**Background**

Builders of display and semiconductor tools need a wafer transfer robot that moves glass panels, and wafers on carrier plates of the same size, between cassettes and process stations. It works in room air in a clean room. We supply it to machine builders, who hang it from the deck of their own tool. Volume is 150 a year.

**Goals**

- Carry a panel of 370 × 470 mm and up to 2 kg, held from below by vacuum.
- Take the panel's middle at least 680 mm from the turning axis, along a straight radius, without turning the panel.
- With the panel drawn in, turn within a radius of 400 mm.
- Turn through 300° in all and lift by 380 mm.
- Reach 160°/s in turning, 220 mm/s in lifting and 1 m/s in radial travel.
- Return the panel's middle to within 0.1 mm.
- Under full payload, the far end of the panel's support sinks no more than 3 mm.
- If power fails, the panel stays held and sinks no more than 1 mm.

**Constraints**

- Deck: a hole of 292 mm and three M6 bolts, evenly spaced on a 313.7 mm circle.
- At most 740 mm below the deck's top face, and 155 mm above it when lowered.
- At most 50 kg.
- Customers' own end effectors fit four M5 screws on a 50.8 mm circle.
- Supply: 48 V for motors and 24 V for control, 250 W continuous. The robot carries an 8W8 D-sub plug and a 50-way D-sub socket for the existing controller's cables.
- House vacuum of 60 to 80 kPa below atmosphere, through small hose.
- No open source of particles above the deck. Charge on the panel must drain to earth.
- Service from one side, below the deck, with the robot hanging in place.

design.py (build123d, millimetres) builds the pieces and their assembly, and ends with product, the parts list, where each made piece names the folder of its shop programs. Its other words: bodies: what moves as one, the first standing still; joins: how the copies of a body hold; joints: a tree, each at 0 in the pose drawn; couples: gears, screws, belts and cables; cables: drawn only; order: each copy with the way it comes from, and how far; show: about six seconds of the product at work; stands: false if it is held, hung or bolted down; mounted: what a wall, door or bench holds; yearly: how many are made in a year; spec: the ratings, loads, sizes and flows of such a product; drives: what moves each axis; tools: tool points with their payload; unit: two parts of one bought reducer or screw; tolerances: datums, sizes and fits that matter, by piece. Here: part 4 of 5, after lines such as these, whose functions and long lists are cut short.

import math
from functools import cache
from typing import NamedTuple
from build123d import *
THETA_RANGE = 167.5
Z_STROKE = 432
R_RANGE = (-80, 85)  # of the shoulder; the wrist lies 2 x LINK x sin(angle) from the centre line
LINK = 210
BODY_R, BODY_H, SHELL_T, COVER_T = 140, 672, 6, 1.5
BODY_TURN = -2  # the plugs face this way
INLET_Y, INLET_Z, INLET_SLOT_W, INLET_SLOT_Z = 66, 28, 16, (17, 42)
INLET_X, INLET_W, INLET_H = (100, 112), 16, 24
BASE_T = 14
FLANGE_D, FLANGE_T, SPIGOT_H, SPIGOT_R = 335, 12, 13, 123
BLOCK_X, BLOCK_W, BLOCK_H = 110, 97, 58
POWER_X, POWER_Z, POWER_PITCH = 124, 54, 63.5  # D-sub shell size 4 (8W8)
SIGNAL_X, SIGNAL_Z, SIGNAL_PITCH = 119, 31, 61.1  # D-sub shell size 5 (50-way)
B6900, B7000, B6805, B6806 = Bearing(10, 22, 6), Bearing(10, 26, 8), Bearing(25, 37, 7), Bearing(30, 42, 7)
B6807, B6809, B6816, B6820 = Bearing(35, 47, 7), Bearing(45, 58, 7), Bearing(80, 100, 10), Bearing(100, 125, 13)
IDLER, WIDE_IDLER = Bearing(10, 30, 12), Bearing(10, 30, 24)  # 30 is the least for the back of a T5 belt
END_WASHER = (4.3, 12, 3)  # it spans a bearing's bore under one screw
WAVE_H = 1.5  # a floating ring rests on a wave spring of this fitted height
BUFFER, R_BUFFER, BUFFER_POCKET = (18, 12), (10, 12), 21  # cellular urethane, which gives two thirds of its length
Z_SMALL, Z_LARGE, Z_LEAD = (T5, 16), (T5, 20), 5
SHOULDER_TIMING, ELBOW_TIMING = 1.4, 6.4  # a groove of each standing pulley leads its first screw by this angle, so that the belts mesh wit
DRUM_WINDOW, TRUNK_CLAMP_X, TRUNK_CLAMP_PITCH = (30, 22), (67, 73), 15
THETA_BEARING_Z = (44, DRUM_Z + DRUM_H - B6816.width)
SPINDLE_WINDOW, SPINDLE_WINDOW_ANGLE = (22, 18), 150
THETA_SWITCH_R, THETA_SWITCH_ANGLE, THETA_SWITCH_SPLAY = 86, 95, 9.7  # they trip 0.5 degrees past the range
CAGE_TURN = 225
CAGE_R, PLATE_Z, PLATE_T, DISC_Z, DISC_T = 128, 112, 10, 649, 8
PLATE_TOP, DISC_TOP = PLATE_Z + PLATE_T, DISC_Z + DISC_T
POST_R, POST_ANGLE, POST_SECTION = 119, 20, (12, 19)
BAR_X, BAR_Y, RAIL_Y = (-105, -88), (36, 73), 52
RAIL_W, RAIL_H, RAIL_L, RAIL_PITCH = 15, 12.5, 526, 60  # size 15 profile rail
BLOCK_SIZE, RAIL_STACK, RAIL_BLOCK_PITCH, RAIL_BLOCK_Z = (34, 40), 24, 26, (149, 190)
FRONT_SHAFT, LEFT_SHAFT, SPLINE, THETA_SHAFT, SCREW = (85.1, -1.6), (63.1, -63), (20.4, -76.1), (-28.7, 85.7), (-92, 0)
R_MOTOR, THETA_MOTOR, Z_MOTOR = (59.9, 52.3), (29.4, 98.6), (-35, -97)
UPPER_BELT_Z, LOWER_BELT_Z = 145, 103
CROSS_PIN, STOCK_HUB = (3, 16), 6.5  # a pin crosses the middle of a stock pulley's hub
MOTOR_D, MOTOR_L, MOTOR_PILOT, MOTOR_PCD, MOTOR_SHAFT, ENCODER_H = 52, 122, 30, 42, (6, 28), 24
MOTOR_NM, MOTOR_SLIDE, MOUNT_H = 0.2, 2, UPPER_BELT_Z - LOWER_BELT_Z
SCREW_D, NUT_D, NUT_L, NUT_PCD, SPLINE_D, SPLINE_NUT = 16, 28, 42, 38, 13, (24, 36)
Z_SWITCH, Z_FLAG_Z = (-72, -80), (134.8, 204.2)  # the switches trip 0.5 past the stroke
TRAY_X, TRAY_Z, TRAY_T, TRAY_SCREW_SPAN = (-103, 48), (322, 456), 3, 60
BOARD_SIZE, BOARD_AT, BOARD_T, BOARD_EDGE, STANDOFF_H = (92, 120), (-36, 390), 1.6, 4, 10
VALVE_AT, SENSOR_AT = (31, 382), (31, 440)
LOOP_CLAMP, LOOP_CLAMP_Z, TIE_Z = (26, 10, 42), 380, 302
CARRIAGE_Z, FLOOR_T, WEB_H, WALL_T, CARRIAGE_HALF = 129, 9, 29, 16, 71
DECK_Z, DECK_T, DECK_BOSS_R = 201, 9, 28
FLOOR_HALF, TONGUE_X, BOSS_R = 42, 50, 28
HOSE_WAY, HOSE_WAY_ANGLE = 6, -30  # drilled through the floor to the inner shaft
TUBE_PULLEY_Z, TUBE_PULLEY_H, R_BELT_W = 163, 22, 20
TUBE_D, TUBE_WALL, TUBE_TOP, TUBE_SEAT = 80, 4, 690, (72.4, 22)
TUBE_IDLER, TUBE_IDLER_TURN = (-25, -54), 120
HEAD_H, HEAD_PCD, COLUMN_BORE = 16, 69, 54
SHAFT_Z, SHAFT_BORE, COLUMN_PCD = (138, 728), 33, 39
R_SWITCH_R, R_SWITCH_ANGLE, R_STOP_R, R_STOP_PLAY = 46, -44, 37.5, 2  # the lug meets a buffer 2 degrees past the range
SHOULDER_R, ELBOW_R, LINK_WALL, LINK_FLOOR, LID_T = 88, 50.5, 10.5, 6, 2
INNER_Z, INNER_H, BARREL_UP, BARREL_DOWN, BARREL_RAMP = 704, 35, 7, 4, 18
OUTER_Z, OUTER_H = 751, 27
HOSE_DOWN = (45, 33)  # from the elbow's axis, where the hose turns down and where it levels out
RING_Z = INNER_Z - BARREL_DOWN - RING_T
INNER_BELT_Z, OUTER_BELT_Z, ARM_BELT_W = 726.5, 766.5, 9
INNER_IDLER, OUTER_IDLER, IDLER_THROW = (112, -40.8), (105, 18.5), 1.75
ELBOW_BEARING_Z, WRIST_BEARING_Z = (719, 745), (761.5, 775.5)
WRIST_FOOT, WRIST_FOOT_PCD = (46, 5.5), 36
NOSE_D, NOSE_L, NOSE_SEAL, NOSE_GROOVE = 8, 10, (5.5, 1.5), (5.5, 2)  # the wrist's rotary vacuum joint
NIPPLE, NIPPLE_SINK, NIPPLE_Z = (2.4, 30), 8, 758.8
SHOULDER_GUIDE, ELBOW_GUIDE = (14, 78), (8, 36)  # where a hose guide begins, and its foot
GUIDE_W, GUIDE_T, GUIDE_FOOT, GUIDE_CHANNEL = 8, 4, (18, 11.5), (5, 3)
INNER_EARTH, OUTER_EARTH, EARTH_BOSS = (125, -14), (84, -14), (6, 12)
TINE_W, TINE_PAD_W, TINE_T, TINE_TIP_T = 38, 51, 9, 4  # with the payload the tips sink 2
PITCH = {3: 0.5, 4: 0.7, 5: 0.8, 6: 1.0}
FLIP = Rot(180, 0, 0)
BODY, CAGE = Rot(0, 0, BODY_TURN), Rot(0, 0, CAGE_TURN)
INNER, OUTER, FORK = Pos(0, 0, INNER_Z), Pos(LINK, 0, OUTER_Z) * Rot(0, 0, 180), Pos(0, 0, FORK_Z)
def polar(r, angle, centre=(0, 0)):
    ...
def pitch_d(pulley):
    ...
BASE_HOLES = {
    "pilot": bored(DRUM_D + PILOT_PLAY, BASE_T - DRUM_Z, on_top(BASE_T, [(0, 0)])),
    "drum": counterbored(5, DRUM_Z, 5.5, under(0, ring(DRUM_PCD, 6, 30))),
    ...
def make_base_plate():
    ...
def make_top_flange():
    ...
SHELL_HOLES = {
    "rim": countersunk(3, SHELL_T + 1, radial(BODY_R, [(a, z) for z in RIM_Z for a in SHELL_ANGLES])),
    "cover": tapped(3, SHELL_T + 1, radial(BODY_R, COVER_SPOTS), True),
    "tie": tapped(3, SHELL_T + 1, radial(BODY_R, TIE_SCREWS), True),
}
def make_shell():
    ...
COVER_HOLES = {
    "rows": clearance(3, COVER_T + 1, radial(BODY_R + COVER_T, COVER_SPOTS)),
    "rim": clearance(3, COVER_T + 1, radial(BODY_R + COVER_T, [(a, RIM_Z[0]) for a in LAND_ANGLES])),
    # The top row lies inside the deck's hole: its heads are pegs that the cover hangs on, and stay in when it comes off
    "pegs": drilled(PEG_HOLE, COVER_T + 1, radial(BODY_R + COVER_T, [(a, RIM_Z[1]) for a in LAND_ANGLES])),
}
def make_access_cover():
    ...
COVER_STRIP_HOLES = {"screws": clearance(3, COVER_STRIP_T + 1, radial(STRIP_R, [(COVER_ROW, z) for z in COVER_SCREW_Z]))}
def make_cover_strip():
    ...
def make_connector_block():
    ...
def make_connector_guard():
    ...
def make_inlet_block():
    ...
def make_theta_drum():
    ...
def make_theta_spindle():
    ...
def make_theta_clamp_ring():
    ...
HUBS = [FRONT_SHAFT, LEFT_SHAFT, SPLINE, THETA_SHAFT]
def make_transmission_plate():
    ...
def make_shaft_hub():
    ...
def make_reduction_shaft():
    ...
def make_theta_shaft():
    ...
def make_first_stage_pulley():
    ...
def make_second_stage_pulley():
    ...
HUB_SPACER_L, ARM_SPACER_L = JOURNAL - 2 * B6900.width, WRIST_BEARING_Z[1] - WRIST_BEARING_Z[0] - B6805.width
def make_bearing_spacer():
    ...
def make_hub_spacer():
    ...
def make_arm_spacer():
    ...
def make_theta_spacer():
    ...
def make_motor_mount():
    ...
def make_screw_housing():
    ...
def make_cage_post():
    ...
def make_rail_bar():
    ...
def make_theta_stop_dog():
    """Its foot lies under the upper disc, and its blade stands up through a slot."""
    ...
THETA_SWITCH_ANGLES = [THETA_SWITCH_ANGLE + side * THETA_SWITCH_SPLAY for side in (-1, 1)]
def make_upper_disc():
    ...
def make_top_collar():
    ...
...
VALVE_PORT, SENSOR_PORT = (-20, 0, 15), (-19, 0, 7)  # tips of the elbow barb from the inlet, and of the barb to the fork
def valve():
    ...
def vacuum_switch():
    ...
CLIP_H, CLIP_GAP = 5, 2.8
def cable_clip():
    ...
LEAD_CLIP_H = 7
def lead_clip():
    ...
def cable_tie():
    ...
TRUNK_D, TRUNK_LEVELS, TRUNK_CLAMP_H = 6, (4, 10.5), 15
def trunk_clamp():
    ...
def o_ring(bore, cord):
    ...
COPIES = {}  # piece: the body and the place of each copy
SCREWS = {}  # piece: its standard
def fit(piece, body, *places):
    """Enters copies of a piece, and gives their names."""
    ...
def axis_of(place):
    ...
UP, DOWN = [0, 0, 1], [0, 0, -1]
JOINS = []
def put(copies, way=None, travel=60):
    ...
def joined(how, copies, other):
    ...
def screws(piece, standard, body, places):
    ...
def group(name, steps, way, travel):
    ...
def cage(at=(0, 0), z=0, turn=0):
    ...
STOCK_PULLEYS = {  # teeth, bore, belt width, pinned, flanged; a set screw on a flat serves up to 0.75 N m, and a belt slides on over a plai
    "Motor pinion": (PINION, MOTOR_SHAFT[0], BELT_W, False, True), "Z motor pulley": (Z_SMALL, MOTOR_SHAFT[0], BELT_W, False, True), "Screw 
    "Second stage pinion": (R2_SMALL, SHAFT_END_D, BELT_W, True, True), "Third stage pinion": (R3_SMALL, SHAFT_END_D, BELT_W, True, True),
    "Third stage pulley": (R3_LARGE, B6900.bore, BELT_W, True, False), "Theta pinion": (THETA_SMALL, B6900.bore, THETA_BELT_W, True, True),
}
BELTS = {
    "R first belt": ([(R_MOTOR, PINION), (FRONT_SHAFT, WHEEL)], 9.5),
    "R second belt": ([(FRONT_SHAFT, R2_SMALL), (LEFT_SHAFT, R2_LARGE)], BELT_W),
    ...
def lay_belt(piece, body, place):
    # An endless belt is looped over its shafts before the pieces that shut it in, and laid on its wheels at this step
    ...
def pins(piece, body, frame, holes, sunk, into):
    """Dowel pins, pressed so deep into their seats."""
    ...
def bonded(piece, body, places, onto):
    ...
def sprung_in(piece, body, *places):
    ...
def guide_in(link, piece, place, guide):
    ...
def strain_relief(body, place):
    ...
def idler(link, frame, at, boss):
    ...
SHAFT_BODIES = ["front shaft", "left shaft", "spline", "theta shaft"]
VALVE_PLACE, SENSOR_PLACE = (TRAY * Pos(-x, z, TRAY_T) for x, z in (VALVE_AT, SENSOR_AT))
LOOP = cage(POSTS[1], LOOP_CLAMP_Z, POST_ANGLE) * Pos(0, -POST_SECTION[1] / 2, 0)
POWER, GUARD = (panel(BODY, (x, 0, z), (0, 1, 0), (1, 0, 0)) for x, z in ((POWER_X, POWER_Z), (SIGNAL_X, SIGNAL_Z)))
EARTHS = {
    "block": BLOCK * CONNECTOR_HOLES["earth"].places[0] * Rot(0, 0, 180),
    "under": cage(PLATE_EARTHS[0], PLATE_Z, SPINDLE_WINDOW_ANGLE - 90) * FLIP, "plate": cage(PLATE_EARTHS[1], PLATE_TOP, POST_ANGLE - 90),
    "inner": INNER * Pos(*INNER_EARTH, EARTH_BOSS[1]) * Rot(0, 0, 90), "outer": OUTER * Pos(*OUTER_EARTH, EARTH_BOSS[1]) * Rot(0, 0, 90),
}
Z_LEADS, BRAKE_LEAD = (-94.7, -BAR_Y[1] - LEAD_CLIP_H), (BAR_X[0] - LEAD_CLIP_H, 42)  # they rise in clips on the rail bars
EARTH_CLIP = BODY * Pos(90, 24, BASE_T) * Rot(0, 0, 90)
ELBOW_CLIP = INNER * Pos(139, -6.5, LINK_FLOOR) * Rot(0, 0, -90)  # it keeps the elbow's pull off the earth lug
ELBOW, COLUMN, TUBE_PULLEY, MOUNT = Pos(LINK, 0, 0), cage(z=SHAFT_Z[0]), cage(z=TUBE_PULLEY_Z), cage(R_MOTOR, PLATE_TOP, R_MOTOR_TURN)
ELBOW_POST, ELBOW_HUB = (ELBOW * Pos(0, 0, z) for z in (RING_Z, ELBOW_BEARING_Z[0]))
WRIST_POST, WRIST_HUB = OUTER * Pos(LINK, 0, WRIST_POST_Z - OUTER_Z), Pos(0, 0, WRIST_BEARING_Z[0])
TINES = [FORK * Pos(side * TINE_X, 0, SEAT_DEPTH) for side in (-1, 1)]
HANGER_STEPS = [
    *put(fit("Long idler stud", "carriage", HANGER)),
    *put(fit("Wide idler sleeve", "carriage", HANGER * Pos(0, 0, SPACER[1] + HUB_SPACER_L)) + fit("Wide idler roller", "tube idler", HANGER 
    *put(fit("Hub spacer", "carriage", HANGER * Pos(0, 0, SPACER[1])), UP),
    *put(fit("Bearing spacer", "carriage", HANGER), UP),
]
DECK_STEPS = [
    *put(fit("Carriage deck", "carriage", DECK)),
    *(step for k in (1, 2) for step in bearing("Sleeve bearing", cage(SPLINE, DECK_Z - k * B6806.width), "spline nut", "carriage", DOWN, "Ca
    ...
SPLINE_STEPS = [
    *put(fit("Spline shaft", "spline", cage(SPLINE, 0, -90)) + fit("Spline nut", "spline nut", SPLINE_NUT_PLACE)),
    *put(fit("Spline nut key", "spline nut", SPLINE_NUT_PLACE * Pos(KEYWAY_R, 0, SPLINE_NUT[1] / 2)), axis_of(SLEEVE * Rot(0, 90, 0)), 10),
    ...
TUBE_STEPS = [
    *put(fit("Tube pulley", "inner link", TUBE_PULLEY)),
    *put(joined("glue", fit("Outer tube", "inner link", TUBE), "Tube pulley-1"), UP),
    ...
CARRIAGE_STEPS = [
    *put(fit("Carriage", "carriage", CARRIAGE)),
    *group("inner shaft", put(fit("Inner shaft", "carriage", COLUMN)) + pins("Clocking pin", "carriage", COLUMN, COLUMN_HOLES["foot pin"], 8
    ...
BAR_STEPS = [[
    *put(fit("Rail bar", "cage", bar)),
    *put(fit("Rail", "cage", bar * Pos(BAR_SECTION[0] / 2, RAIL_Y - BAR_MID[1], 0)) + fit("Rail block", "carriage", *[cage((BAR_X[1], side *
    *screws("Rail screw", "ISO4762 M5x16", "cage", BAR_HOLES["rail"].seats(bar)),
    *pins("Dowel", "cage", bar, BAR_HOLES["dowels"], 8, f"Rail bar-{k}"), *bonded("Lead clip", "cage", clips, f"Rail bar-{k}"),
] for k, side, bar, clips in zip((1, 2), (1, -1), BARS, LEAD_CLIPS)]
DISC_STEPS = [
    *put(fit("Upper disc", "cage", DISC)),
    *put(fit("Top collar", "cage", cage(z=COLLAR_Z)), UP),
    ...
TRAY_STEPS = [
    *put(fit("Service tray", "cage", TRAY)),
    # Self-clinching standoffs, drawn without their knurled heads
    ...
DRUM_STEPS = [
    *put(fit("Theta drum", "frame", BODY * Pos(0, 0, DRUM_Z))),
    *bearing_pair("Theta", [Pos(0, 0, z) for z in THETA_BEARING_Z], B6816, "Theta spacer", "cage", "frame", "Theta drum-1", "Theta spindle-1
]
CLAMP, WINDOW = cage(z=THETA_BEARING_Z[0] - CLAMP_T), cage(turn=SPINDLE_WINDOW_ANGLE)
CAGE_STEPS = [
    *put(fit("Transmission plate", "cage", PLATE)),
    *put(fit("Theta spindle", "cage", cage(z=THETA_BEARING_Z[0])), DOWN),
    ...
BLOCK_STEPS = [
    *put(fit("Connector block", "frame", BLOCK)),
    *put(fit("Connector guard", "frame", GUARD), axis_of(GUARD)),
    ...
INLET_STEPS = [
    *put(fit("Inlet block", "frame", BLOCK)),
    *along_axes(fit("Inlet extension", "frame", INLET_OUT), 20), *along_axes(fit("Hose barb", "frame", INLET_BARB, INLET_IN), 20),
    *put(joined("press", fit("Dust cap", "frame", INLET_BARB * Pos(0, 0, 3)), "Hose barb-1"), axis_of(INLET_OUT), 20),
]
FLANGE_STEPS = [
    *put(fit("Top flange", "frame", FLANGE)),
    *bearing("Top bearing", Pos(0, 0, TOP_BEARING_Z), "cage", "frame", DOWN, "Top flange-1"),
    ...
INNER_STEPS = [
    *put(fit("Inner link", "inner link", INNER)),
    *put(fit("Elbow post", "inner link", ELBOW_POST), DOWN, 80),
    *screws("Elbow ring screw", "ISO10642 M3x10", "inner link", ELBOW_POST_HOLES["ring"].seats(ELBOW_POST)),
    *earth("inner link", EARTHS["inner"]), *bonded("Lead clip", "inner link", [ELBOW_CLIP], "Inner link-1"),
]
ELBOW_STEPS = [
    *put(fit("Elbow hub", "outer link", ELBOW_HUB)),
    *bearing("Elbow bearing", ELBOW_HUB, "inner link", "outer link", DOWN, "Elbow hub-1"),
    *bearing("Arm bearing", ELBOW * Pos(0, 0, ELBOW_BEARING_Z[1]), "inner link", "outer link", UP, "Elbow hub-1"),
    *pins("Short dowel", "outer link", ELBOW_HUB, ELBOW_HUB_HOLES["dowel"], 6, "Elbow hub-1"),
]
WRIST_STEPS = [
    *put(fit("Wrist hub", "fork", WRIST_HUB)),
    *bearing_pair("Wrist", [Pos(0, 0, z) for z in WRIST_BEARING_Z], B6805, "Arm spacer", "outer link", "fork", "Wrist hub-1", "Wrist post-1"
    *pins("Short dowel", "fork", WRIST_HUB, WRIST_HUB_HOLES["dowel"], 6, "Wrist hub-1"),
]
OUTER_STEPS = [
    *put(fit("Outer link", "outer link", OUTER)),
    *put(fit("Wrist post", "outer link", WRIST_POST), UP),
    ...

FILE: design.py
FORK_STEPS = [
    *put(fit("Crossbar", "fork", FORK)),
    *put(joined("glue", fit("Crossbar cover", "fork", FORK * Pos(0, 0, BAR_LID_Z)), "Crossbar-1"), UP),
    *put(fit("Port seal", "fork", *[FORK * p * Pos(0, 0, -PORT_SEAT[1] / 2) for p in CROSSBAR_HOLES["ports"].places]), DOWN),
    *(step for k, at in enumerate(TINES, 1) for step in group(f"tine {k}", [
        *put(fit("Tine", "fork", at)),
        *put(joined("glue", fit("Channel strip", "fork", at * UNDERSIDE), f"Tine-{k}"), DOWN),
        *bonded("Suction pad", "fork", TINE_HOLES["pads"].seats(at), f"Tine-{k}"),
        *screws("Passage plug, thread lock", "ISO4026 M4x4", "fork", [p * Pos(0, 0, -0.8) for p in TINE_HOLES["plug"].seats(at)]),
    ], DOWN, 30)),
    *screws("Tine screw", "ISO10642 M4x16", "fork", [p for at in TINES for p in TINE_HOLES["screws"].seats(at)]),
    *screws("Levelling screw, thread lock", "ISO4026 M3x8", "fork", [p * Pos(0, 0, 8 - TINE_T) for at in TINES for p in TINE_HOLES["jacks"].seats(at)]),
]
SHOULDER, ELBOW_CAP = cage(z=SHAFT_Z[1], turn=SHOULDER_TIMING), ELBOW * Pos(0, 0, ELBOW_PULLEY_Z) * Rot(0, 0, ELBOW_TIMING)
INNER_LID, OUTER_LID = INNER * Pos(0, 0, INNER_H - LID_T), OUTER * Pos(0, 0, OUTER_H - LID_T)
STRIPS = [BODY, BODY * Pos(0, 0, BODY_H) * FLIP]
HANG_RING = cage(z=BODY_H + FLANGE_T)
ORDER = [
    *put(fit("Base plate", "frame", BODY)), *bonded("Lead clip", "frame", [EARTH_CLIP], "Base plate-1"),
    # The trunks are coiled in the spindle with the drum open from below, and clamped outside its window once it stands on the base
    *group("cage", CAGE_STEPS, UP, 100), *screws("Drum screw", "ISO4762 M5x16", "frame", BASE_HOLES["drum"].seats(BODY)),
    *strain_relief("frame", BODY * Pos(TRUNK_CLAMP_X[0], 0, BASE_T)),
    *group("plugs", BLOCK_STEPS, axis_of(POWER), 40), *screws("Block screw", "ISO4762 M3x16", "frame", BASE_HOLES["block"].seats(BODY)),
    *group("inlet", INLET_STEPS, axis_of(POWER), 40), *screws("Inlet screw", "ISO4762 M3x16", "frame", BASE_HOLES["inlet"].seats(BODY)),
    *put(fit("Shell", "frame", BODY), UP, 760),
    *group("flange", FLANGE_STEPS, UP, 100),
    *screws("Shell screw", "ISO10642 M3x12", "frame", SHELL_HOLES["rim"].seats(BODY)),
    *screws("Cover screw", "ISO7045 M3x8", "frame", SHELL_HOLES["tie"].seats(BODY)),
    *put(fit("Hanging ring", "cage", HANG_RING), UP), *screws("Hanging ring screw, thread lock", "ISO10642 M3x10", "cage", HANG_RING_HOLES["screws"].seats(HANG_RING)),
    *group("inner link", INNER_STEPS, UP, 60), *screws("Link screw", "ISO4762 M4x16", "inner link", INNER_HOLES["head"].seats(INNER)),
    *put(fit("Preload spring", "carriage", Pos(0, 0, TUBE_TOP + HEAD_H)), UP),
    *put(fit("Shoulder pulley", "carriage", SHOULDER), UP), *screws("Shoulder screw, thread lock", "ISO10642 M3x10", "carriage", SHOULDER_HOLES["shaft"].seats(SHOULDER)),
    *pins("Clocking pin", "carriage", COLUMN, COLUMN_HOLES["head pin"], 8, "Inner shaft-1"),
    *put(fit("Arm spacer", "inner link", ELBOW * Pos(0, 0, ELBOW_BEARING_Z[1] - ARM_SPACER_L)), UP),
    *group("elbow", ELBOW_STEPS, UP, 60),
    *idler("inner link", INNER, INNER_IDLER, INNER_BOSS), *lay_belt("Inner arm belt", "inner link", Pos(0, 0, INNER_BELT_Z)),
    *guide_in("inner link", "Shoulder hose guide", INNER * Pos(0, 0, INNER_GUIDE_Z), SHOULDER_GUIDE),
    *put(fit("Inner link cover", "inner link", INNER_LID), UP), *screws("Link cover screw", "ISO10642 M3x8", "inner link", INNER_LID_HOLES["screws"].seats(INNER_LID)),
    *group("outer link", OUTER_STEPS, UP, 60), *screws("Elbow hub screw", "ISO4762 M4x12", "outer link", OUTER_HOLES["hub"].seats(OUTER)),
    *put(fit("Elbow pulley", "inner link", ELBOW_CAP), UP), *screws("Elbow pulley screw", "ISO4762 M3x25", "inner link", ELBOW_PULLEY_HOLES["screws"].seats(ELBOW_CAP)),
    *pins("Clocking pin", "inner link", ELBOW_POST, ELBOW_POST_HOLES["pin"], 6, "Elbow post-1"),
    *sprung_in("Wrist seal", "outer link", WRIST_POST * Pos(0, 0, NOSE_SEAL_Z)),
    *idler("outer link", OUTER, OUTER_IDLER, OUTER_BOSS), *lay_belt("Outer arm belt", "outer link", OUTER * Pos(0, 0, OUTER_BELT_Z - OUTER_Z)),
    *guide_in("outer link", "Elbow hose guide", OUTER * Pos(0, 0, OUTER_GUIDE_Z), ELBOW_GUIDE),
    *bonded("Elbow cover", "inner link", [ELBOW_POST * FLIP], "Elbow post-1"),
    *put(fit("Outer link cover", "outer link", OUTER_LID), UP), *screws("Link cover screw", "ISO10642 M3x8", "outer link", OUTER_LID_HOLES["screws"].seats(OUTER_LID)),
    *group("fork", FORK_STEPS, UP, 60), *screws("Crossbar screw", "ISO4762 M5x20", "fork", CROSSBAR_HOLES["wrist"].seats(FORK)),
    *put(fit("Access cover", "frame", BODY), axis_of(POWER), 80),
    *put(fit("Cover strip", "frame", *STRIPS), axis_of(POWER), 40),
    *screws("Cover screw", "ISO7045 M3x8", "frame", [p for at in STRIPS for p in COVER_STRIP_HOLES["screws"].seats(at)]),
    *screws("Cover rim screw", "ISO7380 M3x8", "frame", COVER_HOLES["rim"].seats(BODY)),
]


# ================================================================ cables
BEND, BACK_WAY_R = 3.4, 126.5  # radius of a bend, in diameters; radius at which the leads pass behind the rail bars
TRUNK_COIL_R, HOSE_COIL_R, EARTH_COIL_R = 22, 13, 9
MOTOR_LEAD_D, LEAD_D, EARTH_D = 4, 3, 1.5  # each lead is a sheathed cable of two to five cores; the earth wire is 0.5 mm2
BOARD_FACE, CLIP_Y = BAR_Y[1] + STANDOFF_H + BOARD_T, CLIP_GAP / 2 - FLOOR_HALF


def cable(d, finish, *corners):
    """A cable through corners (body, point), each rounded."""
    ways = [(b - a).normalized() for (_, a), (_, b) in zip(corners, corners[1:])]
    through = [(*corners[0], ways[0])]
    for (body, corner), before, after in zip(corners[1:], ways, ways[1:]):
        half = math.radians(before.get_angle(after) / 2)
        run, crown = BEND * d * math.tan(half), (after - before).normalized() * BEND * d * (1 / math.cos(half) - 1)
        through += [(body, corner - before * run, before), *[(body, corner + crown, (before + after).normalized())] * (half > 0.4), (body, corner + after * run, after)]
    through.append((*corners[-1], ways[-1]))
    return {"d": d, "finish": finish, "through": [[body, [round(v, 2) for v in at], [round(v, 3) for v in way]] for body, at, way in through]}


def points(body, frame, *spots):
    return [(body, (frame * Pos(*spot)).position) for spot in spots]


def in_cage(*spots):
    return points("cage", CAGE, *spots)


def behind(z, start, end):
    """Round the back of the rail bars, between two angles."""
    count = round((start - end) / 11)
    return in_cage(*[(*polar(BACK_WAY_R, start + (end - start) * k / count), z) for k in range(count + 1)])


def socket(name):
    x, y = SOCKETS[name]
    return BOARD_AT[0] - x, BOARD_AT[1] + y


def from_below(name, z):
    """Up from a height into a socket on the board's lower edge."""
    x, mouth = socket(name)
    return in_cage((x, BOARD_FACE + 4, z), (x, BOARD_FACE + 4, mouth))


def from_front(name, y, z=None):
    """At a distance y from the axis, from a height, into a socket on the board's face."""
    x, level = socket(name)
    return in_cage(*[(x, y, z)] * (z is not None), (x, y, level), (x, BOARD_FACE + 6, level))


def side_exit(centre, r, angle, z, run):
    return in_cage((*polar(r, angle, centre), z), (*polar(r + run, angle, centre), z))


def coil(r, enter, leave):
    """Three turns up the hollow spindle, which tighten and open by a sixth as theta turns.

    Each end is a straight run through a window, given by its y and z, and the angle at which it leaves the coil."""
    first, last = BODY_TURN + enter[2], CAGE_TURN + SPINDLE_WINDOW_ANGLE + leave[2] + 720
    count = round((last - first) / 45)
    step = (last - first) / count
    start, end = (((r - y * math.sin(math.radians(angle))) / math.cos(math.radians(angle)), y, z) for y, z, angle in (enter, leave))
    turns = [Vector(*polar(r / math.cos(math.radians(step / 2)), first + (k + 0.5) * step), enter[1] + (leave[1] - enter[1]) * (k + 1) / (count + 1)) for k in range(count)]
    return points("frame", BODY, start) + [("frame" if k < count / 2 else "cage", at) for k, at in enumerate(turns)] + points("cage", WINDOW, end)


def trunk_way(lane, x, notch):
    """Down to the clamp on the base, in at the drum's window, up the coil, out through the clamp under the plate, and up the plate's notch."""
    low, high = BASE_T + TRUNK_LEVELS[lane], PLATE_Z - TRUNK_LEVELS[1 - lane]
    return points("frame", BODY, (x, 0, low)) + coil(TRUNK_COIL_R, (0, low, 30), (0, high, -30)) + points("cage", WINDOW, (90, 0, high)) + in_cage((*notch, high), (*notch, 145))


def loop_lane(lane, across):
    """Up through the clamp on the post, over the rolling loop, and down through the clip on the carriage."""
    x, y, z = CLIP_AT[0] + across, CLIP_Y, CARRIAGE_Z + CLIP_AT[1]
    clamp = points("cage", LOOP, (lane, -LOOP_CLAMP[1] / 2, -40 + across), (lane, -LOOP_CLAMP[1] / 2, 44))
    return clamp + in_cage((x + 26, y + 40, 436), (x + 4, y + 6, 400)) + points("carriage", CAGE, (x, y, z + 30))


def lug(body, name, across=0):
    return points(body, EARTHS[name], (LUG_L, across, LUG_T))


# Hose and earth wire run side by side from the carriage to the outer link
HOSE_SIDE, WIRE_SIDE = 0.9, -1.6
GUIDE_LEVELS = [z + GUIDE_T - GUIDE_CHANNEL[1] / 2 for z in (INNER_Z + INNER_GUIDE_Z, OUTER_Z + OUTER_GUIDE_Z)]
ELBOW_LOOP, ELBOW_RISE, CUP_LEVEL = [(-20, 0), (-12, -24), (18, -21), (26, 8), (8, 28), (-19, 21)], 3.2, RING_Z + 4.5


def up_column(side):
    """Through the carriage's floor, up the inner shaft, whose length takes the shoulder's twist, and along the guide over the shoulder pulley."""
    floor = points("carriage", CAGE * Rot(0, 0, HOSE_WAY_ANGLE), *[(r, side, CARRIAGE_Z + FLOOR_T / 2) for r in (78 + side, 0)])
    return floor + points("inner link", Pos(), (0, side, GUIDE_LEVELS[0]), (102, side, GUIDE_LEVELS[0]))


def through_elbow(side, lift):
    """Down the slot, once round the elbow's cup, which takes the elbow's twist, up the post and along the guide over the elbow pulley."""
    down = points("inner link", Pos(), (LINK - HOSE_DOWN[0], side, INNER_Z + LINK_FLOOR + 1.6), (LINK - HOSE_DOWN[1], side, CUP_LEVEL + 1.8))
    loop = points("inner link", ELBOW, *[(x, y + side * (y == 0), CUP_LEVEL + (lift if y else 1.8)) for x, y in ELBOW_LOOP], (ELBOW_RISE, -side, CUP_LEVEL + lift))
    return down + loop + points("outer link", OUTER, *[(x, side, GUIDE_LEVELS[1] - OUTER_Z) for x in (-ELBOW_RISE, 60)])


WIRE, RED_WIRE, EARTH_WIRE, HOSE = "black rubber", "#8a2a22 rubber", "#5b9a3c rubber", "#2f7d74 rubber"
VALVE_IN, SENSOR_OUT = (VALVE_AT[0] - VALVE_PORT[0], BAR_Y[1] + TRAY_T + VALVE_PORT[2]), (62, BAR_Y[1] + TRAY_T + SENSOR_PORT[2])
NIPPLE_TIP = LINK - WRIST_FOOT[0] / 2 + NIPPLE_SINK - NIPPLE[1]
BLOCK_TOP, POST_WIRE = BASE_T + BLOCK_H + LUG_T, polar(POST_R - POST_SECTION[0] / 2 - 0.8, POST_ANGLE)
CABLES = [
    # Power and signal trunks: screened thin-wall ETFE cables, preformed to their coil
    cable(TRUNK_D, WIRE, *points("frame", BODY, (POWER_X - 8, 0, POWER_Z), (101, 0, POWER_Z)), *trunk_way(1, 87.5, (-76, 92.5)), *in_cage((socket("power")[0], BOARD_FACE + 4, 225)), *from_below("power", 290)[1:]),
    cable(TRUNK_D, "#6b6d70 rubber", *points("frame", BODY, (SIGNAL_X - 7, 0, SIGNAL_Z), (101, 0, SIGNAL_Z)), *trunk_way(0, 84, (-76, 99)), *in_cage((-60, 99, 205)), *from_below("signal", 250)),
    # Earth: from the signal socket to the connector block, on to the cage, and along the hose to both links
    cable(EARTH_D, EARTH_WIRE, *lug("frame", "block", -0.8), *points("frame", BODY, (98, 31, BLOCK_TOP), (98, 31, SIGNAL_Z + 12), (98, 20, SIGNAL_Z), (SIGNAL_X - 7, 20, SIGNAL_Z))),
    cable(EARTH_D, EARTH_WIRE, *lug("frame", "block", 0.8), *points("frame", BODY, (99, 29, BLOCK_TOP)), *points("frame", EARTH_CLIP, (0, -10, LEAD_CLIP_H), (0, 9, LEAD_CLIP_H)), *points("frame", BODY, (80, 5.5, 32.5)),
          *coil(EARTH_COIL_R, (5.5, 32.5, 60), (6, 108.5, -5)),
          *points("cage", WINDOW, (46, 6, 108.5), (57.7, 6, PLATE_Z - LUG_T)), *lug("cage", "under")),
    cable(EARTH_D, EARTH_WIRE, *lug("cage", "plate"), *in_cage((*POST_WIRE, PLATE_TOP + LUG_T), (*POST_WIRE, TIE_Z + 12)), *loop_lane(LOOP_EDGE + 8.3, 5.5),
          *points("carriage", CAGE, (CLIP_AT[0] + 5.5, CLIP_Y, 156)), *up_column(WIRE_SIDE), *points("inner link", Pos(), (114, WIRE_SIDE, INNER_Z + EARTH_BOSS[1] + LUG_T)), *lug("inner link", "inner")),
    cable(EARTH_D, EARTH_WIRE, *lug("inner link", "inner"), *points("inner link", ELBOW_CLIP, (0, -5, LEAD_CLIP_H), (0, 4, LEAD_CLIP_H)), *through_elbow(WIRE_SIDE, 2.6),
          *points("outer link", OUTER, (74, WIRE_SIDE, EARTH_BOSS[1] + LUG_T)), *lug("outer link", "outer")),
    # The vacuum supply
    cable(HOSE_D, HOSE, *points("frame", BODY, (INLET_X[0] - BARB_L, INLET_Y, INLET_Z), (76, INLET_Y, INLET_Z), (76, 9, 31)), *coil(HOSE_COIL_R, (9, 31, 60), (8, 104, -5)),
          *points("cage", WINDOW, (46, 8, 104), (62, 14, 104), (100, 14, 104)),
          *in_cage((-85, 90, 104), (-85, 90, 145), (-79, 99, 180), (-60, 109, 200), (-10, 122, 235), (-10, 122, 312), (VALVE_IN[0], 108, 312), (*VALVE_IN, 340), (*VALVE_IN, VALVE_AT[1]))),
    # Motors, encoders and brake
    cable(MOTOR_LEAD_D, RED_WIRE, *side_exit(R_MOTOR, 25, 165, 259, 39), *in_cage((-3, 70, 286)), *from_below("R motor", 310)),
    cable(MOTOR_LEAD_D, RED_WIRE, *side_exit(THETA_MOTOR, 25, 180, 217, 14.5), *in_cage((-12.5, 98, 270)), *from_below("theta motor", 305)),
    cable(MOTOR_LEAD_D, RED_WIRE, *side_exit(Z_MOTOR, 25, 185, 217, 15), *in_cage((-74.8, -100.5, 296)), *behind(296, 222, 138), *from_below("Z motor", 296)),
    cable(LEAD_D, WIRE, *side_exit(R_MOTOR, MOTOR_D / 2, 120, 298, 32), *from_front("R encoder", 104, 298)),
    cable(LEAD_D, WIRE, *side_exit(THETA_MOTOR, MOTOR_D / 2, 165, 256, 24), *from_front("theta encoder", 110.5, 290)),
    cable(LEAD_D, WIRE, *side_exit(Z_MOTOR, MOTOR_D / 2, 170, 256, 26), *in_cage((-86.2, -88, 290)), *behind(290, 217, 120), *from_front("Z encoder", 116, 290)),
    cable(LEAD_D, RED_WIRE, *side_exit(SCREW, 24, 120, BRAKE_Z + 8, 16), *in_cage((*BRAKE_LEAD, 180), (*BRAKE_LEAD, 285.5)), *behind(285.5, 150, 136), *from_front("brake", 103, 285.5)),
    # Limit switches
    cable(LEAD_D, WIRE, *side_exit(Z_SWITCH, 12.2, 180, PLATE_TOP + 1.6, 10.5), *in_cage((*Z_LEADS, 240), (-91, -80, 302)), *behind(302, 214, 137), *from_front("Z low", 101, 302)),
    cable(LEAD_D, WIRE, *side_exit(Z_SWITCH, 12.2, 180, DISC_Z - 1.6, 10.5), *in_cage((*Z_LEADS, 475)), *behind(475, 214, 137), *from_front("Z high", 104, 475)),
    *[cable(LEAD_D, WIRE, *in_cage(*[(*polar(THETA_SWITCH_R, a), z) for z in (DISC_TOP, 600)]), *from_front(name, 104, 520)) for a, name in zip(THETA_SWITCH_ANGLES, ("theta low", "theta high"))],
    cable(LEAD_D, RED_WIRE, *from_front("R home", 112)[::-1], *in_cage((14, 118, 335), (58, 104, 335), (78, 46, 335)), *loop_lane(LOOP_EDGE + 2.5, -3),
          *points("carriage", CAGE, (CLIP_AT[0] - 3, CLIP_Y, CARRIAGE_Z + FLOOR_T + 1.6), (*polar(12.2, R_SWITCH_ANGLE, R_SWITCH), CARRIAGE_Z + FLOOR_T + 1.6))),
    # Valve and vacuum switch
    cable(LEAD_D, RED_WIRE, *points("cage", VALVE_PLACE, (0, -30, VALVE[2] - 1), (0, -30, 32)), *from_front("valve", 108)),
    cable(LEAD_D, WIRE, *points("cage", SENSOR_PLACE, (0, 6, SENSOR[2]), (0, 6, 28)), *from_front("vacuum", 104)),
    cable(HOSE_D, HOSE, *points("cage", VALVE_PLACE, (0, VALVE[1] / 2 + 6, 7)), *points("cage", SENSOR_PLACE, (0, -SENSOR[1] / 2 - 6, 7))),
    # The hose to the fork: from the vacuum switch over the rolling loop, up the column, through the elbow, and onto the wrist post's nipple
    cable(HOSE_D, HOSE, *points("cage", SENSOR_PLACE, SENSOR_PORT), *in_cage((*SENSOR_OUT, SENSOR_AT[1]), (*SENSOR_OUT, 343), (80, 42, 343)), *loop_lane(LOOP_EDGE + 5.8, 3),
          *points("carriage", CAGE, (CLIP_AT[0] + 3, CLIP_Y, 156)), *up_column(HOSE_SIDE), *points("inner link", Pos(), (122, HOSE_SIDE, INNER_Z + LINK_FLOOR + 1.6)), *through_elbow(HOSE_SIDE, 0),
          *points("outer link", OUTER, (80, HOSE_SIDE, NIPPLE_Z - OUTER_Z), (NIPPLE_TIP, 0, NIPPLE_Z - OUTER_Z))),
]


def threads(table):
    """The tapped holes of a bought part."""
    return [{"male": False, "d": h.d, "pitch": PITCH[h.d], "from": list(p.position), "to": list((p * Pos(0, 0, -h.depth)).position)} for h in table.values() if h.kind == "tapped" for p in h.places]


def stud(d, length):
    return [{"male": True, "d": d, "pitch": PITCH[d], "from": [0, 0, 0], "to": [0, 0, -length]}]


def bought(name, material, finish, grams, **more):
    return {"bought": name, "material": material, "finish": finish, "grams": grams, **more}


def pulley_entry(pulley, bore, width, pinned, flanged):
    hub, level = stock_hub(bore, width, pinned)
    thread = [{"male": False, "d": 3, "pitch": 0.5, "from": [hub, 0, level], "to": [bore / 2, 0, level]}] * (not pinned)
    name = f"{'flanged ' * flanged}timing pulley {pulley[0].name} with zero-backlash grooves, {pulley[1]} teeth, bore {bore}{', cross-drilled' * pinned}, for a belt {width} wide"
    return bought(name, "aluminium 6061-T6", "aluminium", round(pitch_d(pulley) ** 2 * width / 360 + 2), threads=thread)


def hinge(name, on, at=(0, 0), z=0, frame=CAGE, moves=None, **more):
    return {"name": name, "type": "hinge", "on": on, "moves": moves or name, "at": list((frame * Pos(*at, z)).position), "axis": UP, **more}


def belted(follows, drive, follower, driver, belt_piece, ratio=None):
    return {"follows": follows, "drive": drive, "between": [follower, driver], "belt": belt_piece + "-1", **({"ratio": ratio} if ratio else {})}


BLACK, PLATE_ALU, SHEET_ALU, STAINLESS = "#232226 anodised", "aluminium 6061-T6", "aluminium 5052-H32", "stainless steel 303"
MADE = {
    (PLATE_ALU, BLACK): [
        "Base plate", "Top flange", "Connector block", "Inlet block", "Theta drum", "Theta spindle", "Theta spacer", "Theta clamp ring", "Transmission plate", "Shaft hub", "First stage pulley",
        "Second stage pulley", "Motor mount", "Screw housing", "Cage post", "Rail bar", "Upper disc", "Top collar", "Carriage", "Carriage deck", "Spline pulley",
        "Tube pulley", "Tube head", "Inner link", "Shoulder pulley", "Elbow post", "Elbow hub", "Elbow pulley", "Outer link", "Wrist hub", "Wrist ring", "Crossbar",
        "Home flag ring", "Theta stop dog", "Hanging ring"],
    ("aluminium 7075-T6", BLACK): ["Tine"],
    (SHEET_ALU, BLACK): ["Shell", "Access cover", "Cover strip", "Service tray", "Loop bracket", "Switch flag", "Inner link cover", "Outer link cover", "Crossbar cover"],
    (SHEET_ALU, "aluminium"): ["Connector guard", "Channel strip", "Elbow cover"],
    (STAINLESS, "stainless steel"): ["Reduction shaft", "Theta shaft", "Bearing spacer", "Hub spacer", "Arm spacer", "Idler stud", "Long idler stud", "Wrist post"],
    ("stainless steel 304", "stainless steel"): ["Inner shaft", "Outer tube"],
    ("acetal (POM)", "black plastic"): ["Loop clamp", "Shoulder hose guide", "Elbow hose guide"],
    ("FR4", "green plastic"): ["Interface board"],
}

BEARINGS = {  # name, grams
    "Shaft bearing": ("BEARING 6900", 9), "Arm bearing": ("ball bearing 6805-2RS, 25 x 37 x 7", 21), "Screw bearing": ("angular contact ball bearing 7000, 10 x 26 x 8, of a matched pair", 19),
    "Wrist bearing": ("sealed angular contact ball bearing 71805, 25 x 37 x 7, of a preloaded back-to-back pair, with conductive grease", 21),
    "Floating bearing": ("ball bearing 6900-2RS C3, 10 x 22 x 6", 9),
    "Sleeve bearing": ("ball bearing 6806-2RS, 30 x 42 x 7", 25), "Elbow bearing": ("ball bearing 6807-2RS, 35 x 47 x 7", 29), "Column bearing": ("ball bearing 6809-2RS, 45 x 58 x 7", 39),
    "Theta bearing": ("ball bearing 6816-2RS, 80 x 100 x 10", 150), "Top bearing": ("ball bearing 6820-2RS, 100 x 125 x 13", 310),
}
STEEL = "bearing steel 100Cr6"
MOTOR = f"brushed DC servo motor 48 V 80 W, {MOTOR_NM} N m rated, 0.6 N m peak, 4000 rpm, with suppression capacitors, for a shaft encoder"
BRAKE = "spring-applied holding brake 24 V 7 W, 0.6 N m"
BALL_SCREW = f"ball screw {SCREW_D} x {Z_LEAD} with flanged nut, ends machined, flange tapped M5"
BALL_SPLINE = f"ball spline {SPLINE_D} with nut, ends machined"
IDLER_UNIT, WIDE_IDLER_UNIT = (f"flanged belt idler {size.outside} x {size.width} on two ball bearings, bore {size.bore}" for size in (IDLER, WIDE_IDLER))
GUIDE = "profile rail size 15, tapped from below, with two short blocks"
DARK_SCREWS = ("Shell screw", "Cover rim screw", "Cover peg, thread lock", "Tine screw", "Levelling screw, thread lock", "Link cover screw", "Crossbar screw")


def copies(piece, shape):
    return [place * shape for _, place in COPIES[piece]]


if __name__ == "__main__":
    assembly = Compound(children=[
        *copies("Long idler stud", make_long_idler_stud()),  # Long idler stud
        *copies("Hub spacer", make_hub_spacer()),  # Hub spacer
        *copies("Bearing spacer", make_bearing_spacer()),  # Bearing spacer
        *copies("Carriage deck", make_carriage_deck()),  # Carriage deck
        *copies("Spline pulley", make_spline_pulley()),  # Spline pulley
        *copies("Tube pulley", make_tube_pulley()),  # Tube pulley
        *copies("Outer tube", make_outer_tube()),  # Outer tube
        *copies("Tube head", make_tube_head()),  # Tube head
        *copies("Home flag ring", make_home_flag_ring()),  # Home flag ring
        *copies("Carriage", make_carriage()),  # Carriage
        *copies("Inner shaft", make_inner_shaft()),  # Inner shaft
        *copies("Rail bar", make_rail_bar()),  # Rail bar
        *copies("Loop bracket", make_loop_bracket()),  # Loop bracket
        *copies("Switch flag", make_switch_flag()),  # Switch flag
        *copies("Upper disc", make_upper_disc()),  # Upper disc
        *copies("Top collar", make_top_collar()),  # Top collar
        *copies("Hanging ring", make_hanging_ring()),  # Hanging ring
        *copies("Service tray", make_service_tray()),  # Service tray
        *copies("Interface board", make_interface_board()),  # Interface board
        *copies("Theta drum", make_theta_drum()),  # Theta drum
        *copies("Theta spacer", make_theta_spacer()),  # Theta spacer
        *copies("Transmission plate", make_transmission_plate()),  # Transmission plate
        *copies("Theta spindle", make_theta_spindle()),  # Theta spindle
        *copies("Shaft hub", make_shaft_hub()),  # Shaft hub
        *copies("Reduction shaft", make_reduction_shaft()),  # Reduction shaft
        *copies("First stage pulley", make_first_stage_pulley()),  # First stage pulley
        *copies("Screw housing", make_screw_housing()),  # Screw housing
        *copies("Cage post", make_cage_post()),  # Cage post
        *copies("Motor mount", make_motor_mount()),  # Motor mount
        *copies("Second stage pulley", make_second_stage_pulley()),  # Second stage pulley
        *copies("Theta shaft", make_theta_shaft()),  # Theta shaft
        *copies("Theta clamp ring", make_theta_clamp_ring()),  # Theta clamp ring
        *copies("Loop clamp", make_loop_clamp()),  # Loop clamp
        *copies("Connector block", make_connector_block()),  # Connector block
        *copies("Connector guard", make_connector_guard()),  # Connector guard
        *copies("Inlet block", make_inlet_block()),  # Inlet block
        *copies("Top flange", make_top_flange()),  # Top flange
        *copies("Inner link", make_inner_link()),  # Inner link
        *copies("Elbow post", make_elbow_post()),  # Elbow post
        *copies("Elbow hub", make_elbow_hub()),  # Elbow hub
        *copies("Outer link", make_outer_link()),  # Outer link
        *copies("Wrist post", make_wrist_post()),  # Wrist post
        *copies("Wrist hub", make_wrist_hub()),  # Wrist hub
        *copies("Arm spacer", make_arm_spacer()),  # Arm spacer
        *copies("Crossbar", make_crossbar()),  # Crossbar
        *copies("Crossbar cover", make_crossbar_cover()),  # Crossbar cover
        *copies("Tine", make_tine()),  # Tine
        *copies("Channel strip", make_channel_strip()),  # Channel strip
        *copies("Base plate", make_base_plate()),  # Base plate
        *copies("Shell", make_shell()),  # Shell
        *copies("Shoulder pulley", make_shoulder_pulley()),  # Shoulder pulley
        *copies("Idler stud", make_idler_stud()),  # Idler stud
        *copies("Inner link cover", make_inner_link_cover()),  # Inner link cover
        *copies("Elbow pulley", make_elbow_pulley()),  # Elbow pulley
        *copies("Wrist ring", make_wrist_ring()),  # Wrist ring
        *copies("Outer link cover", make_outer_link_cover()),  # Outer link cover
        *copies("Access cover", make_access_cover()),  # Access cover
        *copies("Cover strip", make_cover_strip()),  # Cover strip
        *copies("Theta stop dog", make_theta_stop_dog()),  # Theta stop dog
        *copies("Shoulder hose guide", make_shoulder_hose_guide()),  # Shoulder hose guide
        *copies("Elbow hose guide", make_elbow_hose_guide()),  # Elbow hose guide
        *copies("Elbow cover", make_elbow_cover()),  # Elbow cover
        *copies("Wide idler sleeve", inner_ring(WIDE_IDLER, False)),  # Wide idler sleeve
        *copies("Wide idler roller", idler_roller(WIDE_IDLER)),  # Wide idler roller
        *copies("Sleeve circlip", snap_ring(CLIP[0], 33.6, CLIP[1])),  # Sleeve circlip
        *copies("Spline shaft", spline_shaft()),  # Spline shaft
        *copies("Spline nut", spline_nut()),  # Spline nut
        *copies("Spline nut key", parallel_key()),  # Spline nut key
        *copies("Spline nut ring", snap_ring(21.3, *NUT_RING)),  # Spline nut ring
        *copies("Cross pin", bush(1.8, *CROSS_PIN)),  # Cross pin
        *copies("Ball screw", ball_screw()),  # Ball screw
        *copies("Ball nut", ball_nut()),  # Ball nut
        *copies("Rail", rail()),  # Rail
        *copies("Rail block", rail_block()),  # Rail block
        *copies("Dowel", dowel(4, 16)),  # Dowel
        *copies("Short dowel", dowel(4, 10)),  # Short dowel
        *copies("Clocking pin", dowel(3, 12)),  # Clocking pin
        *copies("Stop buffer", buffer(*BUFFER)),  # Stop buffer
        *copies("R stop buffer", buffer(*R_BUFFER)),  # R stop buffer
        *copies("Limit switch", slotted_switch()),  # Limit switch
        *copies("Cable clip", cable_clip()),  # Cable clip
        *copies("Lead clip", lead_clip()),  # Lead clip
        *copies("Cable tie", cable_tie()),  # Cable tie
        *copies("Standoff", bush(3, STANDOFF_D, STANDOFF_H)),  # Standoff
        *copies("Vacuum valve", valve()),  # Vacuum valve
        *copies("Vacuum switch", vacuum_switch()),  # Vacuum switch
        *copies("Z brake", brake_body()),  # Z brake
        *copies("Z brake rotor", brake_rotor()),  # Z brake rotor
        *copies("End washer", bush(*END_WASHER)),  # End washer
        *copies("Lock nut, thread lock", lock_nut()),  # Lock nut, thread lock
        *copies("Motor stator", motor_case()),  # Motor stator
        *copies("Motor rotor", motor_rotor()),  # Motor rotor
        *copies("Encoder", encoder()),  # Encoder
        *copies("Cable clamp", trunk_clamp()),  # Cable clamp
        *copies("Power plug", power_plug()),  # Power plug
        *copies("Signal socket", signal_socket()),  # Signal socket
        *copies("Jack screw", jack_screw()),  # Jack screw
        *copies("Earth lug", ring_lug()),  # Earth lug
        *copies("Earth lock washer", bush(4.3, 8, 1)),  # Earth lock washer
        *copies("Hose barb", barb()),  # Hose barb
        *copies("Inlet extension", inlet_extension()),  # Inlet extension
        *copies("Hose nipple", bush(1.8, *NIPPLE)),  # Hose nipple
        *copies("Suction pad", suction_pad()),  # Suction pad
        *copies("Dust cap", dust_cap()),  # Dust cap
        *copies("Port seal", o_ring(*PORT_SEAL)),  # Port seal
        *copies("Wrist seal", o_ring(*NOSE_SEAL)),  # Wrist seal
        *copies("Preload spring", bush(B6809.bore + 0.2, 49, WAVE_H)),  # Preload spring
        *copies("Top bearing spring", bush(B6820.bore + 0.3, 106, WAVE_H)),  # Top bearing spring
        *copies("Idler sleeve", inner_ring(IDLER, False)),  # Idler sleeve
        *copies("Idler roller", idler_roller(IDLER)),  # Idler roller
        *copies("Sleeve bearing inner ring", inner_ring(B6806)),  # Sleeve bearing inner ring
        *copies("Sleeve bearing outer ring", outer_ring(B6806)),  # Sleeve bearing outer ring
        *copies("Column bearing inner ring", inner_ring(B6809)),  # Column bearing inner ring
        *copies("Column bearing outer ring", outer_ring(B6809)),  # Column bearing outer ring
        *copies("Shaft bearing inner ring", inner_ring(B6900, False)),  # Shaft bearing inner ring
        *copies("Shaft bearing outer ring", outer_ring(B6900, False)),  # Shaft bearing outer ring
        *copies("Floating bearing inner ring", inner_ring(B6900)),  # Floating bearing inner ring
        *copies("Floating bearing outer ring", outer_ring(B6900)),  # Floating bearing outer ring
        *copies("Theta bearing inner ring", inner_ring(B6816)),  # Theta bearing inner ring
        *copies("Theta bearing outer ring", outer_ring(B6816)),  # Theta bearing outer ring
        *copies("Screw bearing inner ring", inner_ring(B7000)),  # Screw bearing inner ring
        *copies("Screw bearing outer ring", outer_ring(B7000)),  # Screw bearing outer ring
        *copies("Top bearing inner ring", inner_ring(B6820)),  # Top bearing inner ring
        *copies("Top bearing outer ring", outer_ring(B6820)),  # Top bearing outer ring
        *copies("Elbow bearing inner ring", inner_ring(B6807)),  # Elbow bearing inner ring
        *copies("Elbow bearing outer ring", outer_ring(B6807)),  # Elbow bearing outer ring
        *copies("Arm bearing inner ring", inner_ring(B6805)),  # Arm bearing inner ring
        *copies("Arm bearing outer ring", outer_ring(B6805)),  # Arm bearing outer ring
        *copies("Wrist bearing inner ring", inner_ring(B6805)),  # Wrist bearing inner ring
        *copies("Wrist bearing outer ring", outer_ring(B6805)),  # Wrist bearing outer ring
        *copies("Third stage pulley", stock_pulley(*STOCK_PULLEYS["Third stage pulley"])),  # Third stage pulley
        *copies("Tube belt", belt(*BELTS["Tube belt"])),  # Tube belt
        *copies("Motor pinion", stock_pulley(*STOCK_PULLEYS["Motor pinion"])),  # Motor pinion
        *copies("Z motor pulley", stock_pulley(*STOCK_PULLEYS["Z motor pulley"])),  # Z motor pulley
        *copies("Second stage pinion", stock_pulley(*STOCK_PULLEYS["Second stage pinion"])),  # Second stage pinion
        *copies("Third stage pinion", stock_pulley(*STOCK_PULLEYS["Third stage pinion"])),  # Third stage pinion
        *copies("Screw pulley", stock_pulley(*STOCK_PULLEYS["Screw pulley"])),  # Screw pulley
        *copies("Theta pinion", stock_pulley(*STOCK_PULLEYS["Theta pinion"])),  # Theta pinion
        *copies("R first belt", belt(*BELTS["R first belt"])),  # R first belt
        *copies("R third belt", belt(*BELTS["R third belt"])),  # R third belt
        *copies("R second belt", belt(*BELTS["R second belt"])),  # R second belt
        *copies("Theta first belt", belt(*BELTS["Theta first belt"])),  # Theta first belt
        *copies("Z belt", belt(*BELTS["Z belt"])),  # Z belt
        *copies("Theta belt", belt(*BELTS["Theta belt"])),  # Theta belt
        *copies("Inner arm belt", belt(*BELTS["Inner arm belt"])),  # Inner arm belt
        *copies("Outer arm belt", belt(*BELTS["Outer arm belt"])),  # Outer arm belt
        *copies("Keeper screw, thread lock", screw(SCREWS["Keeper screw, thread lock"])),  # Keeper screw, thread lock
        *copies("Stud screw, thread lock", screw(SCREWS["Stud screw, thread lock"])),  # Stud screw, thread lock
        *copies("Ball nut screw", screw(SCREWS["Ball nut screw"])),  # Ball nut screw
        *copies("Flag screw", screw(SCREWS["Flag screw"])),  # Flag screw
        *copies("Column screw", screw(SCREWS["Column screw"])),  # Column screw
        *copies("Rail block screw", screw(SCREWS["Rail block screw"])),  # Rail block screw
        *copies("Rail screw", screw(SCREWS["Rail screw"])),  # Rail screw
        *copies("Switch screw", screw(SCREWS["Switch screw"])),  # Switch screw
        *copies("Deck screw", screw(SCREWS["Deck screw"])),  # Deck screw
        *copies("Collar screw", screw(SCREWS["Collar screw"])),  # Collar screw
        *copies("Board screw", screw(SCREWS["Board screw"])),  # Board screw
        *copies("Valve screw", screw(SCREWS["Valve screw"])),  # Valve screw
        *copies("Sensor screw", screw(SCREWS["Sensor screw"])),  # Sensor screw
        *copies("Spindle screw", screw(SCREWS["Spindle screw"])),  # Spindle screw
        *copies("Hub screw", screw(SCREWS["Hub screw"])),  # Hub screw
        *copies("Pulley screw, thread lock", screw(SCREWS["Pulley screw, thread lock"])),  # Pulley screw, thread lock
        *copies("Housing screw", screw(SCREWS["Housing screw"])),  # Housing screw
        *copies("Brake screw", screw(SCREWS["Brake screw"])),  # Brake screw
        *copies("Bar screw", screw(SCREWS["Bar screw"])),  # Bar screw
        *copies("End screw, thread lock", screw(SCREWS["End screw, thread lock"])),  # End screw, thread lock
        *copies("Pulley set screw, thread lock", screw(SCREWS["Pulley set screw, thread lock"])),  # Pulley set screw, thread lock
        *copies("Encoder screw", screw(SCREWS["Encoder screw"])),  # Encoder screw
        *copies("R motor screw", screw(SCREWS["R motor screw"])),  # R motor screw
        *copies("Motor screw", screw(SCREWS["Motor screw"])),  # Motor screw
        *copies("Cable clamp screw", screw(SCREWS["Cable clamp screw"])),  # Cable clamp screw
        *copies("Clamp ring screw", screw(SCREWS["Clamp ring screw"])),  # Clamp ring screw
        *copies("Tray screw, thread lock", screw(SCREWS["Tray screw, thread lock"])),  # Tray screw, thread lock
        *copies("Loop clamp screw", screw(SCREWS["Loop clamp screw"])),  # Loop clamp screw
        *copies("Disc screw", screw(SCREWS["Disc screw"])),  # Disc screw
        *copies("Earth screw", screw(SCREWS["Earth screw"])),  # Earth screw
        *copies("Elbow ring screw", screw(SCREWS["Elbow ring screw"])),  # Elbow ring screw
        *copies("Wrist post screw", screw(SCREWS["Wrist post screw"])),  # Wrist post screw
        *copies("Passage plug, thread lock", screw(SCREWS["Passage plug, thread lock"])),  # Passage plug, thread lock
        *copies("Tine screw", screw(SCREWS["Tine screw"])),  # Tine screw
        *copies("Levelling screw, thread lock", screw(SCREWS["Levelling screw, thread lock"])),  # Levelling screw, thread lock
        *copies("Block screw", screw(SCREWS["Block screw"])),  # Block screw
        *copies("Inlet screw", screw(SCREWS["Inlet screw"])),  # Inlet screw
        *copies("Drum screw", screw(SCREWS["Drum screw"])),  # Drum screw
        *copies("Shell screw", screw(SCREWS["Shell screw"])),  # Shell screw
        *copies("Cover screw", screw(SCREWS["Cover screw"])),  # Cover screw
        *copies("Link screw", screw(SCREWS["Link screw"])),  # Link screw
        *copies("Idler screw, thread lock", screw(SCREWS["Idler screw, thread lock"])),  # Idler screw, thread lock
        *copies("Link cover screw", screw(SCREWS["Link cover screw"])),  # Link cover screw
        *copies("Elbow hub screw", screw(SCREWS["Elbow hub screw"])),  # Elbow hub screw
        *copies("Elbow pulley screw", screw(SCREWS["Elbow pulley screw"])),  # Elbow pulley screw
        *copies("Wrist ring screw", screw(SCREWS["Wrist ring screw"])),  # Wrist ring screw
        *copies("Crossbar screw", screw(SCREWS["Crossbar screw"])),  # Crossbar screw
        *copies("Cover rim screw", screw(SCREWS["Cover rim screw"])),  # Cover rim screw
        *copies("Cover peg, thread lock", screw(SCREWS["Cover peg, thread lock"])),  # Cover peg, thread lock
        *copies("Flag ring screw, thread lock", screw(SCREWS["Flag ring screw, thread lock"])),  # Flag ring screw, thread lock
        *copies("Bracket screw", screw(SCREWS["Bracket screw"])),  # Bracket screw
        *copies("Dog screw, thread lock", screw(SCREWS["Dog screw, thread lock"])),  # Dog screw, thread lock
        *copies("Mount screw", screw(SCREWS["Mount screw"])),  # Mount screw
        *copies("Shoulder screw, thread lock", screw(SCREWS["Shoulder screw, thread lock"])),  # Shoulder screw, thread lock
        *copies("Guide screw", screw(SCREWS["Guide screw"])),  # Guide screw
        *copies("Hanging ring screw, thread lock", screw(SCREWS["Hanging ring screw, thread lock"])),  # Hanging ring screw, thread lock
    ])

product = {
    "name": "Wafer and flat panel transfer robot arm, R-theta-Z",
    "yearly": 150,
    "pieces": {
        **{name: {"folder": name.lower().replace(" ", "_"), "material": material, "finish": finish} for (material, finish), names in MADE.items() for name in names},
        **{name: {"bought": standard, "finish": "blackened steel" if name in DARK_SCREWS else "stainless steel"} for name, standard in SCREWS.items()},
        **{f"{kind} {side} ring": {"bought": name} if name.startswith("BEARING") else bought(name, STEEL, "steel", round(share * grams, 1))
           for kind, (name, grams) in BEARINGS.items() for side, share in (("inner", 0.35), ("outer", 0.65))},
        **{name: pulley_entry(*size) for name, size in STOCK_PULLEYS.items()},
        **{name: bought(belt_name(*size), "TPU", "#6f736c rubber" if "first" in name else "#b8561c rubber", 12) for name, size in BELTS.items()},
        "Motor stator": bought(MOTOR, "mild steel S235", "#8d8f92 paint", 720, threads=threads(MOTOR_HOLES)),
        "Motor rotor": bought(MOTOR, "steel C45", "steel", 260),
        "Idler sleeve": bought(IDLER_UNIT, STEEL, "steel", 6),
        "Idler roller": bought(IDLER_UNIT, STEEL, "steel", 42),
        "Wide idler sleeve": bought(WIDE_IDLER_UNIT, STEEL, "steel", 12),
        "Wide idler roller": bought(WIDE_IDLER_UNIT, STEEL, "steel", 82),
        "Cross pin": bought("spring pin ISO 8752, 3 x 16", "spring steel", "blackened steel", 0.6),
        "Encoder": bought("optical encoder 5 V, 1000 lines with index", "PC", "black plastic", 60),
        "Z brake": bought(BRAKE, "mild steel S235", "zinc steel", 150),
        "Z brake rotor": bought(BRAKE, "steel C45", "steel", 25),
        "Ball screw": bought(BALL_SCREW, STEEL, "steel", 740, threads=[{"male": True, "d": 10, "pitch": 1, "from": [0, 0, LOWER_BELT_Z + 6.5], "to": [0, 0, LOCK_NUT_Z + 7]}]),
        "Ball nut": bought(BALL_SCREW, STEEL, "steel", 190, threads=threads(NUT_HOLES)),
        "Spline shaft": bought(BALL_SPLINE, STEEL, "steel", 520, threads=threads(SPLINE_HOLES)),
        "Spline nut": bought(BALL_SPLINE, STEEL, "steel", 60),
        "Rail": bought(GUIDE, STEEL, "steel", 640, threads=threads(RAIL_HOLES)),
        "Rail block": bought(GUIDE, STEEL, "steel", 80, threads=threads(RAIL_BLOCK_HOLES)),
        "Lock nut, thread lock": {"bought": "ISO4035 M10x1"},
        "End washer": bought("thick hardened washer, 4.3 x 12 x 3", "stainless steel 420", "stainless steel", 2.3),
        "Sleeve circlip": bought("snap ring SW 30 without lugs, 1.5 thick", "spring steel", "blackened steel", 3, flexible=True),
        "Preload spring": bought("wave spring for a 6809 bearing, 3 free, 150 N at 1.5", "stainless spring steel 301", "stainless steel", 2),
        "Top bearing spring": bought("wave spring for a 6820 bearing, 3.5 free, 150 N at 1.5", "stainless spring steel 301", "stainless steel", 4),
        "Spline nut ring": bought("snap ring SB 24 without lugs, 1.2 thick", "spring steel", "blackened steel", 1.1, flexible=True),
        "Spline nut key": bought("parallel key DIN 6885 A 3 x 3 x 14", "steel C45", "steel", 0.9),
        "Dowel": {"bought": "ISO2338 4x16"},
        "Short dowel": {"bought": "ISO2338 4x10"},
        "Clocking pin": {"bought": "ISO2338 3x12"},
        "Stop buffer": bought("cellular urethane buffer {} x {}".format(*BUFFER), "TPU", "#c9a46a rubber", 1.7),
        "R stop buffer": bought("cellular urethane buffer {} x {}".format(*R_BUFFER), "TPU", "#c9a46a rubber", 0.5),
        "Limit switch": bought("slotted optical limit switch 5 V, open collector", "PC", "black plastic", 3),
        "Standoff": {"bought": f"STANDOFF M3x{STANDOFF_H}"},
        "Vacuum valve": bought("3/2 solenoid vacuum valve 24 V 2 W with two barbs and a filter on its vent, open to vacuum when off", PLATE_ALU, "#e3dcc6 paint", 90),
        "Vacuum switch": bought("in-line vacuum switch with two barbs, 5 V, 20 to 90 kPa", "PC", "black plastic", 15),
        "Cable clamp": bought("split cable clamp for two cables of 6, one above the other", "PA6", "black plastic", 3),
        "Earth lock washer": bought("serrated lock washer DIN 6798 A4.3", "stainless spring steel 301", "stainless steel", 0.2),
        "Cable clip": bought("flat cable clamp 14 x 2.8", "PA6", "black plastic", 2),
        "Power plug": bought("D-sub 8W8 power plug, 20 A contacts, for the 48 V motor and 24 V valve supply", "PBT-GF30", "#3f6b3a plastic", 30),
        "Signal socket": bought("D-sub 50-way signal socket", "steel DC01", "zinc steel", 20),
        "Jack screw": bought("D-sub jack screw, M3 x 7", "brass C360", "nickel", 1, threads=stud(3, 7)),
        "Earth lug": bought("ring terminal M4, 0.5 to 1 mm2", "copper", "copper", 0.5),
        "Hose barb": bought("hose barb M5 with sealing ring", "brass C360", "nickel", 2, threads=stud(5, 4)),
        "Dust cap": bought("vinyl dust cap", "PVC", "#d8322c plastic", 0.5),
        "Inlet extension": bought("extension nipple M5 x 10 with sealing ring", "brass C360", "nickel", 2, threads=stud(5, 4) + threads(EXTENSION_HOLES)),
        "Hose nipple": bought("stainless capillary tube 2.4 x 0.3, cut to 30", "stainless steel 304", "stainless steel", 0.5),
        "Suction pad": bought("flat suction pad 26 with a thin lip and ribs, conductive NBR", "rubber NBR", "black rubber", 0.7),
        "Port seal": {"bought": "ORING {}x{}".format(*PORT_SEAL)},
        "Wrist seal": {"bought": "ORING {}x{}".format(*NOSE_SEAL)},
        "Lead clip": bought("self-adhesive cable clip for a lead of 3", "PA6", "black plastic", 0.4),
        "Cable tie": bought("cable tie 2.5", "PA6", "black plastic", 0.2, flexible=True),
    },
    "bodies": {body: [f"{piece}-{k}" for piece, row in COPIES.items() for k, (carrier, _) in enumerate(row, 1) if carrier == body]
               for body in ["frame", *sorted({carrier for row in COPIES.values() for carrier, _ in row} - {"frame"})]},
    "joins": JOINS,
    "joints": [
        hinge("theta", "frame", z=THETA_BEARING_Z[1], moves="cage", range=[-THETA_RANGE, THETA_RANGE]),
        {"name": "Z", "type": "slide", "on": "cage", "moves": "carriage", "at": list(cage((BAR_X[1] + RAIL_H, 0), sum(RAIL_BLOCK_Z) / 2).position), "axis": UP, "range": [0, Z_STROKE]},
        hinge("shoulder", "carriage", z=INNER_Z, moves="inner link", range=list(R_RANGE)),
        hinge("elbow", "inner link", (LINK, 0), OUTER_Z, Pos(), "outer link"),
        hinge("wrist", "outer link", z=WRIST_BEARING_Z[1], moves="fork"),
        hinge("inner idler", "inner link", INNER_IDLER, INNER_BELT_Z, Pos()),
        hinge("outer idler", "outer link", OUTER_IDLER, OUTER_BELT_Z - OUTER_Z, OUTER),
        hinge("spline nut", "carriage", SPLINE, DECK_Z),
        hinge("tube idler", "carriage", TUBE_IDLER, TUBE_PULLEY_Z + TUBE_PULLEY_H / 2),
        *[hinge(body, "cage", at, PLATE_TOP) for body, at in zip([*SHAFT_BODIES, "screw", "theta rotor", "Z rotor"], [*HUBS, SCREW, THETA_MOTOR, Z_MOTOR])],
        hinge("R rotor", "cage", R_MOTOR, PLATE_TOP + MOUNT_H),
    ],
